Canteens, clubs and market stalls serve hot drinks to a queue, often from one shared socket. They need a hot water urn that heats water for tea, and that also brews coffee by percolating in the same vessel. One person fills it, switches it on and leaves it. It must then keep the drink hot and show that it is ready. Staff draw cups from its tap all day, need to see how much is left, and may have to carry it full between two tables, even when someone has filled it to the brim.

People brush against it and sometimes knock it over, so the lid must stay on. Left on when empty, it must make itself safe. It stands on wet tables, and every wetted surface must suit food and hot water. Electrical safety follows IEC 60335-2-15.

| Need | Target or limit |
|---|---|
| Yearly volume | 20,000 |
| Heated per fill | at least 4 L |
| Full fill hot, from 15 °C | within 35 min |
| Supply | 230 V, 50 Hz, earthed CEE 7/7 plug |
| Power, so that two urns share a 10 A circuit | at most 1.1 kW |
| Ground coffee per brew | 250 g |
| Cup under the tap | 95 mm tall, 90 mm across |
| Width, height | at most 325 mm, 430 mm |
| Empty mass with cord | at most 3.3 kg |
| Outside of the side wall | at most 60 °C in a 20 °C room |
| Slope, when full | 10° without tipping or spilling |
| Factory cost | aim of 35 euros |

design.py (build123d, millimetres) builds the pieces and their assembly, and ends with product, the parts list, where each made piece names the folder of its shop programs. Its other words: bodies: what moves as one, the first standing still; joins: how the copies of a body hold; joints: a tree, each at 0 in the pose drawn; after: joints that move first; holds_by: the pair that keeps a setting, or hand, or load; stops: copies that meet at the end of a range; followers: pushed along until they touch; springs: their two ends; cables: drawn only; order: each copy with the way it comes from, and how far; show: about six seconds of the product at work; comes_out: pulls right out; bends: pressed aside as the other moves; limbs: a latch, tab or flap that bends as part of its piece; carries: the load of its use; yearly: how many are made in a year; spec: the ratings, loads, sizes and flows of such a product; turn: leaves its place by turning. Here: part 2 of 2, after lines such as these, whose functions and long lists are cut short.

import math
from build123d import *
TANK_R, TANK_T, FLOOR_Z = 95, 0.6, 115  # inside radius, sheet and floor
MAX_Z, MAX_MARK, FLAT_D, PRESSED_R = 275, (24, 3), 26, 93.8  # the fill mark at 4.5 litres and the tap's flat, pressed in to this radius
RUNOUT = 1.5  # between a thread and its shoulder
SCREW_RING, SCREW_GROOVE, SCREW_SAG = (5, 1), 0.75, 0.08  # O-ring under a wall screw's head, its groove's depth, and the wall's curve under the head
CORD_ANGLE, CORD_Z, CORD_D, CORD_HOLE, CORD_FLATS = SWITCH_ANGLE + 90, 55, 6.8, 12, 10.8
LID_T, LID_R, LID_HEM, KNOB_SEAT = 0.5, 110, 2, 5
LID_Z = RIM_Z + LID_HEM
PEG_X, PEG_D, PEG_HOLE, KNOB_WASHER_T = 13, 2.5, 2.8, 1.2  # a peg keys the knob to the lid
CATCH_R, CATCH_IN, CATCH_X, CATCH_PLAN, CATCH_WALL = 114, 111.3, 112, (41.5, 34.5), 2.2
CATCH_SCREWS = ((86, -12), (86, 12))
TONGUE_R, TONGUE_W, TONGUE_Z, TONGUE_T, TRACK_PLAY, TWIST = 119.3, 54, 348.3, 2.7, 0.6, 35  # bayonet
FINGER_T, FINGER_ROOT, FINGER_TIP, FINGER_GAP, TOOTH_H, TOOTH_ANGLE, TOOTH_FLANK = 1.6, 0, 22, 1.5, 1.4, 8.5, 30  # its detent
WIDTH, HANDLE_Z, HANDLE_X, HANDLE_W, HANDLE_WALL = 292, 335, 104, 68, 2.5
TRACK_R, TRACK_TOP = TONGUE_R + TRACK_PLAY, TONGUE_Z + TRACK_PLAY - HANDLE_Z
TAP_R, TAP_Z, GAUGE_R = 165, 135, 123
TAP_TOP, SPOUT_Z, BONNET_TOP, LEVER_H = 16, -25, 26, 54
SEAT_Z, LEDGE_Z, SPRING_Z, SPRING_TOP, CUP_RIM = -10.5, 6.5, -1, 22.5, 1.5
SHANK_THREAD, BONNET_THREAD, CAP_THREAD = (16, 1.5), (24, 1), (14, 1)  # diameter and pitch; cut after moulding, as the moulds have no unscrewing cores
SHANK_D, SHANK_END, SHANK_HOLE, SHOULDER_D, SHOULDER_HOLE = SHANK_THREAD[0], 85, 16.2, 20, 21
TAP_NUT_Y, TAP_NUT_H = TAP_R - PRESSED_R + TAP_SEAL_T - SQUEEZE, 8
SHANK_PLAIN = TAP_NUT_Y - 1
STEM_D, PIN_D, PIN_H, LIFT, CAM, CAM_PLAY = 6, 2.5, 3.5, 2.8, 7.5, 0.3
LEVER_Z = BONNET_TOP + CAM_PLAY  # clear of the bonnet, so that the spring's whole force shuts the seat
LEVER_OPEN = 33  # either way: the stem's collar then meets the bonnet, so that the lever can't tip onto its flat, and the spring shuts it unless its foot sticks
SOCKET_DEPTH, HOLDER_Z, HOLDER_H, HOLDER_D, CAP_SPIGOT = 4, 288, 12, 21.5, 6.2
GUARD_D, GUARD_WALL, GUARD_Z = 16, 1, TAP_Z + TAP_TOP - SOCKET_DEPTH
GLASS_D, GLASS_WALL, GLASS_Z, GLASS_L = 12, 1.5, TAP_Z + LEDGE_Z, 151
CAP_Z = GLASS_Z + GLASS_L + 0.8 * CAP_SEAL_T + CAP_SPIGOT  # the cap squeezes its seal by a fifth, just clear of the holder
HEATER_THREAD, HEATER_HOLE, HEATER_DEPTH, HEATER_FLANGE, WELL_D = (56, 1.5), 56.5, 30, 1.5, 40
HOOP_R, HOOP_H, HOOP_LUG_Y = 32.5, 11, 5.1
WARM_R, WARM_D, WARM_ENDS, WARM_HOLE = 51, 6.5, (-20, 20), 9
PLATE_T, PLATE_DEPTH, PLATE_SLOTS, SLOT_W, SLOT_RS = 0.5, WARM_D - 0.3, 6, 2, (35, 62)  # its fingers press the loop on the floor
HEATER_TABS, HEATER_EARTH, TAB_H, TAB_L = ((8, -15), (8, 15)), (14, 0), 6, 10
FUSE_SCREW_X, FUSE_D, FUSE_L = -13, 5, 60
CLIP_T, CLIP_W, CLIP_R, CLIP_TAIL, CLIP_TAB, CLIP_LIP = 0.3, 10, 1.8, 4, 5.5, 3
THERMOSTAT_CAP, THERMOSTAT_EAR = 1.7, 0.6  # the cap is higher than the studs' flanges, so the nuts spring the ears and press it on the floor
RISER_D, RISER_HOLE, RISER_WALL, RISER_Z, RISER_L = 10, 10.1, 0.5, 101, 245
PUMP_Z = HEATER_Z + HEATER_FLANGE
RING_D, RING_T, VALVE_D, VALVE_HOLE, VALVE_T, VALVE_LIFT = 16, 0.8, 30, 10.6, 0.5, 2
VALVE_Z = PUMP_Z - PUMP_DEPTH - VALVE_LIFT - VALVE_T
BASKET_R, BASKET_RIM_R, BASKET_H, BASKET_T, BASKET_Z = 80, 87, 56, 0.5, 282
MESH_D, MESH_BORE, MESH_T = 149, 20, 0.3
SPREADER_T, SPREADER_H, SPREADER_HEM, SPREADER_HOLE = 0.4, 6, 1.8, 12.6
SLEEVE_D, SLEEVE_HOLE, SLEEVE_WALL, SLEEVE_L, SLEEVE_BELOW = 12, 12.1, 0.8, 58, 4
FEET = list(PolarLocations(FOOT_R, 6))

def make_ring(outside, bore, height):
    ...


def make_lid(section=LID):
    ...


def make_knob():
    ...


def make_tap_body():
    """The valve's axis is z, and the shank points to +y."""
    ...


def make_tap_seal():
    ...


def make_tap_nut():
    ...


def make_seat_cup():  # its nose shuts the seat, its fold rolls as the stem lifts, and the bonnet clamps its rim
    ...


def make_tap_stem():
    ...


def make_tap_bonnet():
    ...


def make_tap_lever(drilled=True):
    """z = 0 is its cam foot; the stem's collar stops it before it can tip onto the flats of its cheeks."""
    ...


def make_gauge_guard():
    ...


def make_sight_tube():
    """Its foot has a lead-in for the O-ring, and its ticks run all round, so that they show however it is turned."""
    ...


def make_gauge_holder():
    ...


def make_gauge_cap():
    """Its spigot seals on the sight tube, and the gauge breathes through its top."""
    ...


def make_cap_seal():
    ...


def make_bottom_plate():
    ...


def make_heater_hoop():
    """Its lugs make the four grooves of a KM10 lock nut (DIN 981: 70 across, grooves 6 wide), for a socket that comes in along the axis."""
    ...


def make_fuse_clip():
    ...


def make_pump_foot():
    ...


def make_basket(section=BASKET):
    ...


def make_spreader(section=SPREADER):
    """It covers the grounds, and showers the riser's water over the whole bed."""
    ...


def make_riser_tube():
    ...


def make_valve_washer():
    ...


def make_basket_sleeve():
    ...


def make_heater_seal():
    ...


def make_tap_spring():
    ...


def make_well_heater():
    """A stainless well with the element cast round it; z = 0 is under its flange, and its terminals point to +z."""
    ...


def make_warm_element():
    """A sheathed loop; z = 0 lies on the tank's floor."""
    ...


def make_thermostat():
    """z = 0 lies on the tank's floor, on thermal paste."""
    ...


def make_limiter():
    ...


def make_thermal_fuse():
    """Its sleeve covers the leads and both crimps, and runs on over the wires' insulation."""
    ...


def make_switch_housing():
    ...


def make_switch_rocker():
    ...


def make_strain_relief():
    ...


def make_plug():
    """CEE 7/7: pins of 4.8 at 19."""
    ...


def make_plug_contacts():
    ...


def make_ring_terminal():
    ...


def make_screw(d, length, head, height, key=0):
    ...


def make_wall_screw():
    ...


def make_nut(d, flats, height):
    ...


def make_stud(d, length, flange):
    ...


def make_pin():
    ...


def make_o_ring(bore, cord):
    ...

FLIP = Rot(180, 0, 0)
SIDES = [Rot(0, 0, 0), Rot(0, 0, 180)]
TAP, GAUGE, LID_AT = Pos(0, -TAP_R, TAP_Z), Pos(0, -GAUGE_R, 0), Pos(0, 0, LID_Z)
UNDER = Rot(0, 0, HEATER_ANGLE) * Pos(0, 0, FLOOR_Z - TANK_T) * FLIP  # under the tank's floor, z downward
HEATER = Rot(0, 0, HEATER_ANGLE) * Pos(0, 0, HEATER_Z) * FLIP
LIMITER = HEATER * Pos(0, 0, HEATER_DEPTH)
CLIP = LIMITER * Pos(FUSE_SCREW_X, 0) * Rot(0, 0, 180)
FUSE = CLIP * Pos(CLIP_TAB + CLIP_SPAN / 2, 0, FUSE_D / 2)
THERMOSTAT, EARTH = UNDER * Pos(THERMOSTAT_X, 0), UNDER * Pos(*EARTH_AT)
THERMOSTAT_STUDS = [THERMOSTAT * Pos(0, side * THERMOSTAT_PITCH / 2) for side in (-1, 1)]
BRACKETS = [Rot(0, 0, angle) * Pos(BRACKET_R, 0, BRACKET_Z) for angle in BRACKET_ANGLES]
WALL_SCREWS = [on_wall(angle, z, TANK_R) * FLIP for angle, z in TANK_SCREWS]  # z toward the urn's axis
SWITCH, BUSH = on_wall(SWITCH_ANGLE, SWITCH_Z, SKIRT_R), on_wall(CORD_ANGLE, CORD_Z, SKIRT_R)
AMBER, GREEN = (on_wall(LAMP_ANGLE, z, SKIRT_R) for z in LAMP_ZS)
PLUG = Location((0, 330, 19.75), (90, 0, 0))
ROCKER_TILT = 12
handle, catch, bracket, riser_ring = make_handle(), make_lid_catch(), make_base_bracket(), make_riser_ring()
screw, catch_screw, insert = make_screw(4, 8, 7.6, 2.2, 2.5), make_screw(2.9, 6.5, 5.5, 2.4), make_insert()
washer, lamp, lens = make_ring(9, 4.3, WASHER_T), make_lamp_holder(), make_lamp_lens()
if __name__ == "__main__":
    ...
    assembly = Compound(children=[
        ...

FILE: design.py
        *[place * Pos(0, 0, SCREW_SAG) * make_wall_screw() for place in WALL_SCREWS],  # Wall screw
        *[place * Pos(0, 0, (SCREW_SAG + SCREW_GROOVE) / 2) * make_o_ring(*SCREW_RING) for place in WALL_SCREWS],  # Wall screw O-ring
        LID_AT * make_lid(),  # Lid-1
        LID_AT * Pos(0, 0, KNOB_SEAT) * make_knob(),  # Knob-1
        LID_AT * Pos(0, 0, KNOB_SEAT) * FLIP * insert,  # Knob insert-1

        LID_AT * Pos(0, 0, KNOB_SEAT - LID_T) * FLIP * make_ring(16, 4.3, KNOB_WASHER_T),  # Knob washer-1
        LID_AT * Pos(0, 0, KNOB_SEAT - LID_T - KNOB_WASHER_T) * FLIP * screw,  # Knob screw-1
        *[side * LID_AT * catch for side in SIDES],  # Lid catch
        *[side * LID_AT * Pos(x, y, -LID_T) * FLIP * catch_screw for side in SIDES for x, y in CATCH_SCREWS],  # Catch screw
        TAP * make_tap_body(),  # Tap body-1
        TAP * Location((0, TAP_R - PRESSED_R, 0), (-90, 0, 0)) * make_tap_seal(),  # Tap seal-1
        TAP * Location((0, TAP_NUT_Y, 0), (-90, 0, 0)) * make_tap_nut(),  # Tap nut-1
        TAP * make_seat_cup(),  # Seat cup-1
        TAP * make_tap_stem(),  # Tap stem-1
        TAP * Pos(0, 0, SPRING_Z) * make_tap_spring(),  # Tap spring-1
        TAP * make_tap_bonnet(),  # Tap bonnet-1
        TAP * Pos(0, 0, LEVER_Z) * make_tap_lever(),  # Tap lever-1
        TAP * Location((-8, 0, LEVER_Z + PIN_H), (0, 90, 0)) * make_pin(),  # Lever pin-1
        GAUGE * Pos(0, 0, GUARD_Z - 1.7) * make_o_ring(GLASS_D, 2),  # Gauge O-ring-1
        GAUGE * Pos(0, 0, GUARD_Z) * make_gauge_guard(),  # Gauge guard-1
        GAUGE * Pos(0, 0, GLASS_Z) * make_sight_tube(),  # Sight tube-1
        GAUGE * Pos(0, 0, HOLDER_Z) * make_gauge_holder(),  # Gauge holder-1
        GAUGE * Pos(0, 0, GLASS_Z + GLASS_L) * make_cap_seal(),  # Cap seal-1
        GAUGE * Pos(0, 0, CAP_Z) * make_gauge_cap(),  # Gauge cap-1
        Pos(0, 0, FLOOR_Z) * make_heater_seal(),  # Heater seal-1
        HEATER * make_well_heater(),  # Well heater-1
        UNDER * make_warm_element(),  # Keep-warm element-1
        UNDER * FLIP * make_bottom_plate(),  # Bottom plate-1
        UNDER * Pos(0, 0, PLATE_T) * make_heater_hoop(),  # Heater hoop-1
        THERMOSTAT * make_thermostat(),  # Thermostat-1
        *[place * make_stud(3, 8, 4.5) for place in THERMOSTAT_STUDS],  # Thermostat stud
        *[place * Pos(0, 0, THERMOSTAT_CAP + THERMOSTAT_EAR) * make_nut(3, 5.5, 2.4) for place in THERMOSTAT_STUDS],  # Thermostat nut
        LIMITER * make_limiter(),  # Limiter-1
        FUSE * make_thermal_fuse(),  # Thermal fuse-1
        CLIP * make_fuse_clip(),  # Fuse clip-1
        CLIP * Pos(0, 0, CLIP_T) * make_screw(3, 6, 5.6, 2.4),  # Clip screw-1
        EARTH * make_stud(4, 10, 4),  # Earth stud-1
        EARTH * make_ring_terminal(),  # Earth terminal-1
        EARTH * Pos(0, 0, 0.75) * make_ring(7.6, 4.1, 0.9),  # Earth lock washer-1
        EARTH * Pos(0, 0, 1.65) * make_nut(4, 7, 3.2),  # Earth nut-1
        SWITCH * make_switch_housing(),  # Switch housing-1
        SWITCH * Location((0, 0, 1), (0, -ROCKER_TILT, 0)) * make_switch_rocker(),  # Switch rocker-1
        AMBER * lamp,  # Heating lamp-1
        AMBER * lens,  # Heating lamp lens-1
        GREEN * lamp,  # Warm lamp-1
        GREEN * lens,  # Warm lamp lens-1
        BUSH * make_strain_relief(),  # Strain relief-1
        PLUG * make_plug(),  # Mains plug-1
        PLUG * make_plug_contacts(),  # Plug contacts-1
        Pos(0, 0, PUMP_Z) * make_pump_foot(),  # Pump foot-1
        Pos(0, 0, RISER_Z) * make_riser_tube(),  # Riser tube-1
        *[Pos(0, 0, z - RING_T) * riser_ring for z in (VALVE_Z, BASKET_Z - SLEEVE_BELOW)],  # Riser ring
        Pos(0, 0, VALVE_Z) * make_valve_washer(),  # Valve washer-1
        Pos(0, 0, BASKET_Z) * make_basket(),  # Basket-1
        Pos(0, 0, BASKET_Z - SLEEVE_BELOW) * make_basket_sleeve(),  # Basket sleeve-1
        Pos(0, 0, BASKET_Z) * make_ring(MESH_D, MESH_BORE, MESH_T),  # Filter mesh-1
        Pos(0, 0, BASKET_Z + BASKET_H + SPREADER_HEM - SPREADER_H) * make_spreader(),  # Spreader-1
    ])


def spot(place, x=0, y=0, z=0):
    return [round(v, 2) for v in (place * Pos(x, y, z)).position]


def way(place, x=0, y=0, z=1):
    return [round(v, 4) for v in (place * Pos(x, y, z)).position - place.position]


def copies(name, count):
    return [f"{name}-{k + 1}" for k in range(count)]


def made(folder, material, finish, **more):
    return {"folder": folder, "material": material, "finish": finish, **more}


def thread(male, size, start, end):
    return {"male": male, "d": size[0], "pitch": size[1], "from": start, "to": end}


def put(names, side, travel, **more):
    return {"put": names.split(", ") if isinstance(names, str) else names, "from": side, "travel": travel, **more}


def wire(colour, start, end, low):
    """A lead that leaves one terminal (point, way out), hangs to the height low, and enters the other."""
    (a, out), (b, back) = start, end
    middle = [(a[i] + b[i]) / 2 + 6 * (out[i] + back[i]) for i in (0, 1)] + [low]
    return {"d": 2, "finish": f"{colour} plastic", "through": [["frame", a, out], ["frame", middle, [b[0] - a[0], b[1] - a[1], 0]], ["frame", b, [-v for v in back]]]}


def terminal(place, x, y, z):
    return spot(place, x, y, z), way(place, z=math.copysign(1, z))


switch_tabs = [terminal(SWITCH, x, 0, -26) for x in (0, 10)]
amber_tabs, green_tabs = ([terminal(lamp, x, 0, -30) for x in (-2.5, 2.5)] for lamp in (AMBER, GREEN))
thermostat_tabs = [terminal(THERMOSTAT, x, 0, 20) for x in (6, -6)]
*heater_tabs, heater_earth = [(spot(LIMITER, x + TAB_L, y, TAB_H + 0.4), way(LIMITER, 1, 0, 0)) for x, y in (*HEATER_TABS, HEATER_EARTH)]
limiter_tabs = [(spot(LIMITER, 0, 15 * side, 12), way(LIMITER, 0, side, 0)) for side in (-1, 1)]
warm_tabs = [terminal(UNDER * Rot(0, 0, angle), WARM_R, 0, WARM_D / 2 + 24) for angle in WARM_ENDS]
fuse_leads = [(spot(FUSE, y=FUSE_L / 2 * side), way(FUSE, 0, side, 0)) for side in (1, -1)]
cord_end = terminal(BUSH, 0, 0, -16)
earth_lug = spot(EARTH, 17, 0, 2.3), way(EARTH, 1, 0, 0)

STEEL, SPRING_STEEL, BLACK, A2 = "stainless steel 304", "stainless spring steel 301", "black plastic", {"material": "stainless steel A2", "finish": "stainless steel"}
Z, DOWNWARD, FRONT, BACK = [0, 0, 1], [0, 0, -1], [0, -1, 0], [0, 1, 0]
LID_SET = ["Lid-1", "Knob-1", "Knob insert-1", "Knob washer-1", "Knob screw-1", *copies("Lid catch", 2), *copies("Catch screw", 4)]
SWITCH_UNIT, AMBER_UNIT, GREEN_UNIT = "slim rocker switch 31 x 14, cut-out 28.5 x 11, 1-pole, 16 A 250 V", "snap-in neon lamp 10 mm, 230 V, amber", "snap-in neon lamp 10 mm, 230 V, green"
PLUG_UNIT = "moulded mains plug CEE 7/7 on 1.5 m of cord, 3 x 0.75 mm2"
SEALING_SCREW = "self-sealing pan head screw M4 x 8, stainless A2, with silicone O-ring and locking patch"

product = {
    "name": "Electric percolator and hot water urn, 6 litre tank, 4.5 litre fill",
    "yearly": 20000,
    "pieces": {
        "Tank": made("tank", STEEL, "polished stainless steel"),
        "Shell": made("shell", STEEL, "polished stainless steel"),
        "Skirt": made("skirt", STEEL, "polished stainless steel"),
        "Base bracket": made("base_bracket", STEEL, "stainless steel"),
        "Base": made("base", "PP V0", BLACK),
        "Handle": made("handle", "PA6-GF30", BLACK),
        "Lid": made("lid", STEEL, "polished stainless steel"),
        "Knob": made("knob", "bakelite", BLACK),
        "Lid catch": made("lid_catch", "PA6-GF30", BLACK),

        "Tap body": made("tap_body", "PP", BLACK, threads=[thread(True, SHANK_THREAD, [0, SHANK_PLAIN, 0], [0, SHANK_END, 0]), thread(False, BONNET_THREAD, [0, 0, LEDGE_Z + CUP_RIM], [0, 0, TAP_TOP - RUNOUT])]),
        "Tap seal": made("tap_seal", "silicone", "white rubber"),
        "Tap nut": made("tap_nut", "PP", BLACK, threads=[thread(False, SHANK_THREAD, [0, 0, 0], [0, 0, TAP_NUT_H])]),
        "Seat cup": made("seat_cup", "silicone", "white rubber"),
        "Tap stem": made("tap_stem", "PA6-GF30", BLACK),
        "Tap spring": made("tap_spring", SPRING_STEEL, "stainless steel"),
        "Tap bonnet": made("tap_bonnet", "PA6-GF30", BLACK, threads=[thread(True, BONNET_THREAD, [0, 0, LEDGE_Z + CUP_RIM + 1.5], [0, 0, TAP_TOP - RUNOUT])]),
        "Tap lever": made("tap_lever", "PA6-GF30", BLACK),
        "Gauge guard": made("gauge_guard", "aluminium 6063-T6", "aluminium"),
        "Sight tube": made("sight_tube", "copolyester", "clear"),  # the hot-water grade, heat deflection 109 C
        "Gauge holder": made("gauge_holder", "PA6", BLACK, threads=[thread(False, CAP_THREAD, [0, 0, SOCKET_DEPTH], [0, 0, HOLDER_H - RUNOUT])]),
        "Gauge cap": made("gauge_cap", "PP", BLACK, threads=[thread(True, CAP_THREAD, [0, 0, -CAP_SPIGOT], [0, 0, -RUNOUT])]),
        "Cap seal": made("cap_seal", "silicone", "white rubber"),
        "Heater seal": made("heater_seal", "silicone", "red rubber"),
        "Bottom plate": made("bottom_plate", STEEL, "stainless steel", flexible=True),
        "Heater hoop": made("heater_hoop", "aluminium A380", "aluminium", threads=[thread(False, HEATER_THREAD, [0, 0, 0], [0, 0, HOOP_H])]),
        "Fuse clip": made("fuse_clip", SPRING_STEEL, "stainless steel", flexible=True),
        "Pump foot": made("pump_foot", STEEL, "stainless steel"),
        "Riser tube": made("riser_tube", STEEL, "stainless steel"),
        "Riser ring": made("riser_ring", STEEL, "stainless steel"),
        "Valve washer": made("valve_washer", STEEL, "stainless steel"),
        "Basket": made("basket", STEEL, "stainless steel"),
        "Basket sleeve": made("basket_sleeve", STEEL, "stainless steel"),
        "Spreader": made("spreader", STEEL, "stainless steel"),
        "Filter mesh": {"bought": "woven wire mesh disc 149 x 20, aperture 0.25, wire 0.16, 37% open", "material": STEEL, "finish": "stainless steel", "grams": 13},
        "Foot": {"bought": "push-in rubber foot 14 x 4, hole 6, panel 2.5", "material": "rubber EPDM", "finish": "black rubber", "grams": 0.8},
        "Well heater": {"bought": "percolator well heater 230 V 950 W, stainless well, neck M56 x 1.5 with a flat, earth tab", "material": "stainless steel 304", "finish": "stainless steel", "grams": 170, "threads": [
            thread(True, HEATER_THREAD, [0, 0, 1], [0, 0, 15]), thread(False, (4, 0.7), [0, 0, HEATER_DEPTH - 6.5], [0, 0, HEATER_DEPTH]),
            thread(False, (3, 0.5), [FUSE_SCREW_X, 0, HEATER_DEPTH - 6.5], [FUSE_SCREW_X, 0, HEATER_DEPTH])]},
        "Keep-warm element": {"bought": "tubular heating element 230 V 80 W, ring 102 x 6.5", "material": "stainless steel", "finish": "stainless steel", "grams": 45},
        "Thermostat": {"bought": "bimetal disc thermostat, 88 C, opens when hot, 10 A, flat bracket", "material": "phenolic", "finish": BLACK, "grams": 6},
        "Limiter": {"bought": "ceramic thermal cut-out, 170 C, hand reset, 15 A, M4 stud", "material": "steatite ceramic", "finish": "white ceramic", "grams": 8, "threads": [thread(True, (4, 0.7), [0, 0, 0], [0, 0, -5])]},
        "Thermal fuse": {"bought": "thermal fuse 216 C, 10 A, in a silicone-coated glass fibre sleeve, 60 long, 2.5 kV", "material": "glass fibre", "finish": "white ceramic", "grams": 2},
        "Switch housing": {"bought": SWITCH_UNIT, "material": "pa66", "finish": BLACK, "grams": 5},
        "Switch rocker": {"bought": SWITCH_UNIT, "material": "pa66", "finish": BLACK, "grams": 1.5},
        "Heating lamp": {"bought": AMBER_UNIT, "material": "pa66", "finish": BLACK, "grams": 2.5},
        "Heating lamp lens": {"bought": AMBER_UNIT, "material": "pc", "finish": "#f59a12 plastic", "grams": 0.2},
        "Warm lamp": {"bought": GREEN_UNIT, "material": "pa66", "finish": BLACK, "grams": 2.5},
        "Warm lamp lens": {"bought": GREEN_UNIT, "material": "pc", "finish": "#12b060 plastic", "grams": 0.2},
        "Strain relief": {"bought": "strain relief bushing, hole 12 x 10.8, round cord 6.8", "material": "pa6", "finish": BLACK, "grams": 1.4},
        "Mains plug": {"bought": PLUG_UNIT, "material": "pvc", "finish": BLACK, "grams": 133},
        "Plug contacts": {"bought": PLUG_UNIT, "material": "brass, nickel plated", "finish": "nickel", "grams": 7},
        "Earth terminal": {"bought": "crimped ring lug M4 for 0.75 mm2", "material": "copper, tinned", "finish": "tin", "grams": 0.6},
        "Earth stud": {"bought": "weld stud M4 x 10 without flange, stainless A2", **A2, "grams": 0.9, "threads": [thread(True, (4, 0.7), [0, 0, 1], [0, 0, 10])]},
        "Thermostat stud": {"bought": "weld stud M3 x 8, ISO 13918 PT, stainless A2", **A2, "grams": 0.4, "threads": [thread(True, (3, 0.5), [0, 0, 1.5], [0, 0, 8])]},
        "Earth lock washer": {"bought": "spring lock washer M4, DIN 127 B, 4.1 x 7.6 x 0.9", **A2, "grams": 0.2},
        "Earth nut": {"bought": "ISO4032 M4", **A2},
        "Thermostat nut": {"bought": "ISO4032 M3", **A2},
        "Clip screw": {"bought": "ISO7045 M3x6", **A2},
        "Base screw": {"bought": "ISO7380 M4x8", **A2},
        "Base washer": {"bought": "ISO7089 M4", **A2},
        "Wall screw": {"bought": SEALING_SCREW, **A2, "grams": 1.6, "threads": [thread(True, (4, 0.7), [0, 0, 0], [0, 0, -8])]},
        "Wall screw O-ring": {"bought": SEALING_SCREW, "material": "silicone", "finish": "red rubber", "grams": 0.02},
        "Knob screw": {"bought": "ISO7380 M4x8 with locking patch", **A2},
        "Catch screw": {"bought": "TAPPING 2.9x6.5", **A2},
        "Knob washer": {"bought": "large or penny washer M4, 16 x 1.2, stainless A2", **A2, "grams": 1.8},
        "Insert": {"bought": "INSERT M4x8"},
        "Knob insert": {"bought": "INSERT M4x8"},  # a closed insert for moulding in
        "Lever pin": {"bought": "grooved pin 2.5 x 16, ISO 8745, stainless A2", **A2, "grams": 0.6},  # plain end first: its grooved end grips one cheek of the lever
        "Gauge O-ring": {"bought": "ORING 12x2", "material": "silicone", "finish": "red rubber"},
    },
    "bodies": {
        "frame": ["Tank-1"], "lid": LID_SET, "stem": ["Tap stem-1", "Seat cup-1"], "lever": ["Tap lever-1", "Lever pin-1"], "rocker": ["Switch rocker-1"],
        "pump valve": ["Valve washer-1"],
    },
    "joins": [
        ["Tank-1", "Shell-1", "weld"], ["Shell-1", "Skirt-1", "weld"],  # laser seams, tight all round
        *[[name, "Skirt-1", "weld"] for name in copies("Base bracket", 3)],  # spot welds
        *[[name, "Tank-1", "weld"] for name in ["Earth stud-1", *copies("Thermostat stud", 2)]],  # stud welds
        *[[name, "Riser tube-1", "weld"] for name in ["Pump foot-1", *copies("Riser ring", 2)]], ["Basket-1", "Basket sleeve-1", "weld"],  # laser seams
        ["Filter mesh-1", "Basket-1", "weld"],  # spot welds round its rim and its hole
        *[[name, "Base-1", "snap"] for name in copies("Foot", len(FEET))],
        *[[name, host, "press"] for name, host in zip(copies("Insert", 5), ["Handle-1", "Handle-1", "Handle-2", "Handle-2", "Gauge holder-1"])],  # knurled and melted in
        ["Knob insert-1", "Knob-1", "overmould"], ["Lever pin-1", "Tap lever-1", "press"],
        ["Sight tube-1", "Gauge O-ring-1", "press"],  # a push fit in the squeezed ring
        ["Seat cup-1", "Tap stem-1", "snap"], ["Thermal fuse-1", "Fuse clip-1", "clamp"],
        ["Pump foot-1", "Well heater-1", "rests"], ["Basket sleeve-1", "Riser ring-2", "rests"], ["Spreader-1", "Basket-1", "rests"],
        *[[name, "Skirt-1", "snap"] for name in ("Switch housing-1", "Heating lamp-1", "Warm lamp-1", "Strain relief-1")],
    ],
    "joints": [
        {"name": "tap lift", "type": "slide", "on": "frame", "moves": "stem", "at": spot(TAP), "axis": Z, "range": [0, LIFT]},  # the stem can also be twisted, against friction
        {"name": "tap lever", "type": "hinge", "on": "stem", "moves": "lever", "at": spot(TAP, z=LEVER_Z + PIN_H), "axis": [1, 0, 0], "range": [-LEVER_OPEN, LEVER_OPEN]},
        {"name": "switch", "type": "hinge", "on": "frame", "moves": "rocker", "at": spot(SWITCH, z=1), "axis": way(SWITCH, 0, 1, 0), "range": [0, 2 * ROCKER_TILT]},
        {"name": "lid", "type": "turn-slide", "on": "frame", "moves": "lid", "at": spot(LID_AT), "axis": Z, "range": {"turn": [0, TWIST], "slide": [0, 60]}, "after": {"lid.turn": TWIST}, "comes_out": True,
         "holds_by": "hand"},  # a hand holds it only while it is lifted; the two detents keep it locked
        {"name": "pump valve", "type": "slide", "on": "frame", "moves": "pump valve", "at": [0, 0, VALVE_Z], "axis": Z, "range": [0, VALVE_LIFT], "holds_by": "load"},
    ],
    "stops": [
        {"joint": "tap lift", "at": 0, "between": ["Seat cup-1", "Tap body-1"]}, {"joint": "tap lift", "at": LIFT, "between": ["Tap stem-1", "Tap bonnet-1"]},
        {"joint": "lid.turn", "at": 0, "between": ["Lid catch-1", "Handle-1"]},
        {"joint": "pump valve", "at": 0, "between": ["Valve washer-1", "Riser ring-1"]}, {"joint": "pump valve", "at": VALVE_LIFT, "between": ["Valve washer-1", "Pump foot-1"]},
    ],
    "limbs": [{"name": f"detent {k}", "of": f"Lid catch-{k}", "box": [[CATCH_R + 0.05, FINGER_ROOT, TONGUE_Z - LID_Z - TONGUE_T - 1], [TRACK_R + 2, FINGER_TIP + FINGER_GAP / 2, 0]],
               "at": spot(side, TONGUE_R - FINGER_T / 2, FINGER_ROOT, TONGUE_Z), "axis": Z, "range": [0, 5]} for k, side in enumerate(SIDES, 1)],  # they bend all along, by about 3 degrees in use
    "followers": [{"joint": "tap lift", "between": ["Tap lever-1", "Tap bonnet-1"], "toward": -1},
                  *[{"joint": f"detent {k}", "between": [f"Lid catch-{k}", f"Handle-{k}"], "toward": -1} for k in (1, 2)]],
    "springs": [{"copy": "Tap spring-1", "from": ["stem", spot(TAP, z=SPRING_Z)], "to": ["frame", spot(TAP, z=SPRING_TOP)]}],
    "bends": [["Seat cup-1", "Tap bonnet-1"]],  # the bonnet holds the cup's rim, and its fold rolls as the stem lifts
    "cables": [  # glass-braided leads on push-on receptacles, crimped to the fuse and to the cord's cores
        {"d": CORD_D, "finish": "black rubber", "through": [["frame", spot(PLUG, z=62), FRONT], ["frame", [45, 190, 6], [0.5, -1, 0]],
                                                            ["frame", spot(BUSH, z=8), way(BUSH, z=-1)], ["frame", *cord_end]]},
        wire("green and yellow", cord_end, earth_lug, 40), wire("green and yellow", earth_lug, heater_earth, 80),  # earth, to the tank in a loop that goes taut last if the cord slips, and on to the heater
        wire("brown", cord_end, switch_tabs[0], 48), wire("brown", switch_tabs[1], fuse_leads[0], 52), wire("brown", fuse_leads[1], thermostat_tabs[0], 44),  # live
        wire("white", thermostat_tabs[1], heater_tabs[0], 60), wire("white", heater_tabs[1], limiter_tabs[1], 56), wire("blue", limiter_tabs[0], cord_end, 50),  # main element, back to neutral
        *[wire("white", a, b, 74) for a, b in zip(thermostat_tabs, warm_tabs)],  # keep-warm element and green lamp across the thermostat
        *[wire("black", a, b, 56) for a, b in zip(green_tabs, thermostat_tabs)],
        *[wire("red", a, b, 62) for a, b in zip(amber_tabs, heater_tabs)],  # amber lamp across the main element
    ],
    "order": [
        {"put": ["Tank-1"]}, put(["Earth stud-1", *copies("Thermostat stud", 2)], DOWNWARD, 20), put("Shell-1", DOWNWARD, 240),
        {"group": "skirt", "steps": [{"put": ["Skirt-1"]}, *[put(name, way(place, -1, 0, 0), 30) for name, place in zip(copies("Base bracket", 3), BRACKETS)]]}, put("@skirt", DOWNWARD, 30),
        put("Heater seal-1", Z, 250), put("Well heater-1", Z, 290), put("Keep-warm element-1", DOWNWARD, 100), put("Bottom plate-1", DOWNWARD, 100), put("Heater hoop-1", DOWNWARD, 100),
        put("Thermostat-1", DOWNWARD, 100), put(copies("Thermostat nut", 2), DOWNWARD, 20), put("Limiter-1", DOWNWARD, 70),
        put("Thermal fuse-1", DOWNWARD, 70), put("Fuse clip-1", DOWNWARD, 70), put("Clip screw-1", DOWNWARD, 70),
        put("Earth terminal-1", DOWNWARD, 20), put("Earth lock washer-1", DOWNWARD, 20), put("Earth nut-1", DOWNWARD, 20),
        {"group": "right handle", "steps": [{"put": ["Handle-1"]}, put("Insert-1, Insert-2", [-1, 0, 0], 15)]}, put("@right handle", [1, 0, 0], 25),
        {"group": "left handle", "steps": [{"put": ["Handle-2"]}, put("Insert-3, Insert-4", [1, 0, 0], 15)]}, put("@left handle", [-1, 0, 0], 25),
        {"group": "valve", "steps": [{"put": ["Tap stem-1"]}, put("Seat cup-1", DOWNWARD, 25), put("Tap spring-1", Z, 40), put("Tap bonnet-1", Z, 30), put("Tap lever-1", Z, 15), put("Lever pin-1", [1, 0, 0], 25)]},
        {"group": "holder", "steps": [{"put": ["Gauge holder-1"]}, put("Insert-5", BACK, 15)]},
        {"group": "tap", "steps": [{"put": ["Tap body-1"]}, put("@valve", Z, 35), put("Gauge O-ring-1", Z, 15), put("Sight tube-1", Z, 15), put("Gauge guard-1", Z, 150), put("@holder", Z, 10),
                                   put("Cap seal-1", Z, 15), put("Gauge cap-1", Z, 15)]},
        put("@tap", FRONT, 35), put("Tap seal-1", BACK, 25), put("Tap nut-1", BACK, 25),
        *[put(f"Wall screw-{k}, Wall screw O-ring-{k}", way(place), 15) for k, place in enumerate(WALL_SCREWS, 1)],
        put("Switch housing-1, Switch rocker-1", way(SWITCH), 35), put("Heating lamp-1, Heating lamp lens-1", way(AMBER), 35), put("Warm lamp-1, Warm lamp lens-1", way(GREEN), 35),
        put("Strain relief-1", way(BUSH), 20), put("Mains plug-1, Plug contacts-1", BACK, 20),
        {"group": "base", "steps": [{"put": ["Base-1"]}, put(copies("Foot", len(FEET)), DOWNWARD, 10)]}, put("@base", DOWNWARD, 35), put(copies("Base washer", 3), DOWNWARD, 35), put(copies("Base screw", 3), DOWNWARD, 35),
        {"group": "riser", "steps": [{"put": ["Riser tube-1"]}, put("Riser ring-2", Z, 80), put("Pump foot-1", DOWNWARD, 25), put("Valve washer-1", DOWNWARD, 10), put("Riser ring-1", DOWNWARD, 10)]}, put("@riser", Z, 260),
        {"group": "basket", "steps": [{"put": ["Basket-1"]}, put("Filter mesh-1", Z, 65), put("Basket sleeve-1", Z, 65)]}, put("@basket", Z, 80), put("Spreader-1", Z, 30),
        {"group": "knob", "steps": [{"put": ["Knob insert-1"]}, put("Knob-1", Z, 15)]},
        {"group": "lid", "steps": [{"put": ["Lid-1"]}, put("@knob", Z, 15), put("Knob washer-1", DOWNWARD, 15), put("Knob screw-1", DOWNWARD, 15), put(copies("Lid catch", 2), Z, 15), put(copies("Catch screw", 4), DOWNWARD, 15)]},
        put("@lid", Z, 30, turn={"at": [0, 0, LID_Z], "axis": Z, "angle": TWIST}),
    ],
    "show": [
        {"move": {"switch": 2 * ROCKER_TILT}, "seconds": 0.4}, {"light": True, "seconds": 0.4},
        {"move": {"pump valve": VALVE_LIFT}, "seconds": 0.2}, {"move": {"pump valve": 0}, "seconds": 0.2},
        {"move": {"tap lever": LEVER_OPEN}, "seconds": 1.1}, {"move": {"tap lever": 0}, "seconds": 0.8},
        {"move": {"lid.turn": TWIST}, "seconds": 0.8}, {"move": {"lid.slide": 60}, "seconds": 0.9}, {"move": {"lid.slide": 0}, "seconds": 0.7}, {"move": {"lid.turn": 0}, "seconds": 0.6},
    ],
    "carries": [{"on": ["Tank-1"], "newtons": 67}],  # overfilled to the brim
    "spec": {
        "volts": 230, "watts": 950, "size": [WIDTH, None, 390], "grams": 2600, "hot": {"Well heater-1": 120, "Keep-warm element-1": 140},
        "loads": [{"on": name, "newtons": 50, "way": Z} for name in copies("Handle", 2)],
        "flows": [{"of": "hot water", "bar": 0.05, "in": spot(TAP, y=SHANK_END - 2), "out": spot(TAP, z=SPOUT_Z + 2), "open": {"tap lever": LEVER_OPEN}, "shut": {"tap lever": 0}, "bore": 7}],
        "work": [{"drive": "tap lever", "by": "finger", "out": "tap lift", "travel": 2.7}],
    },
}
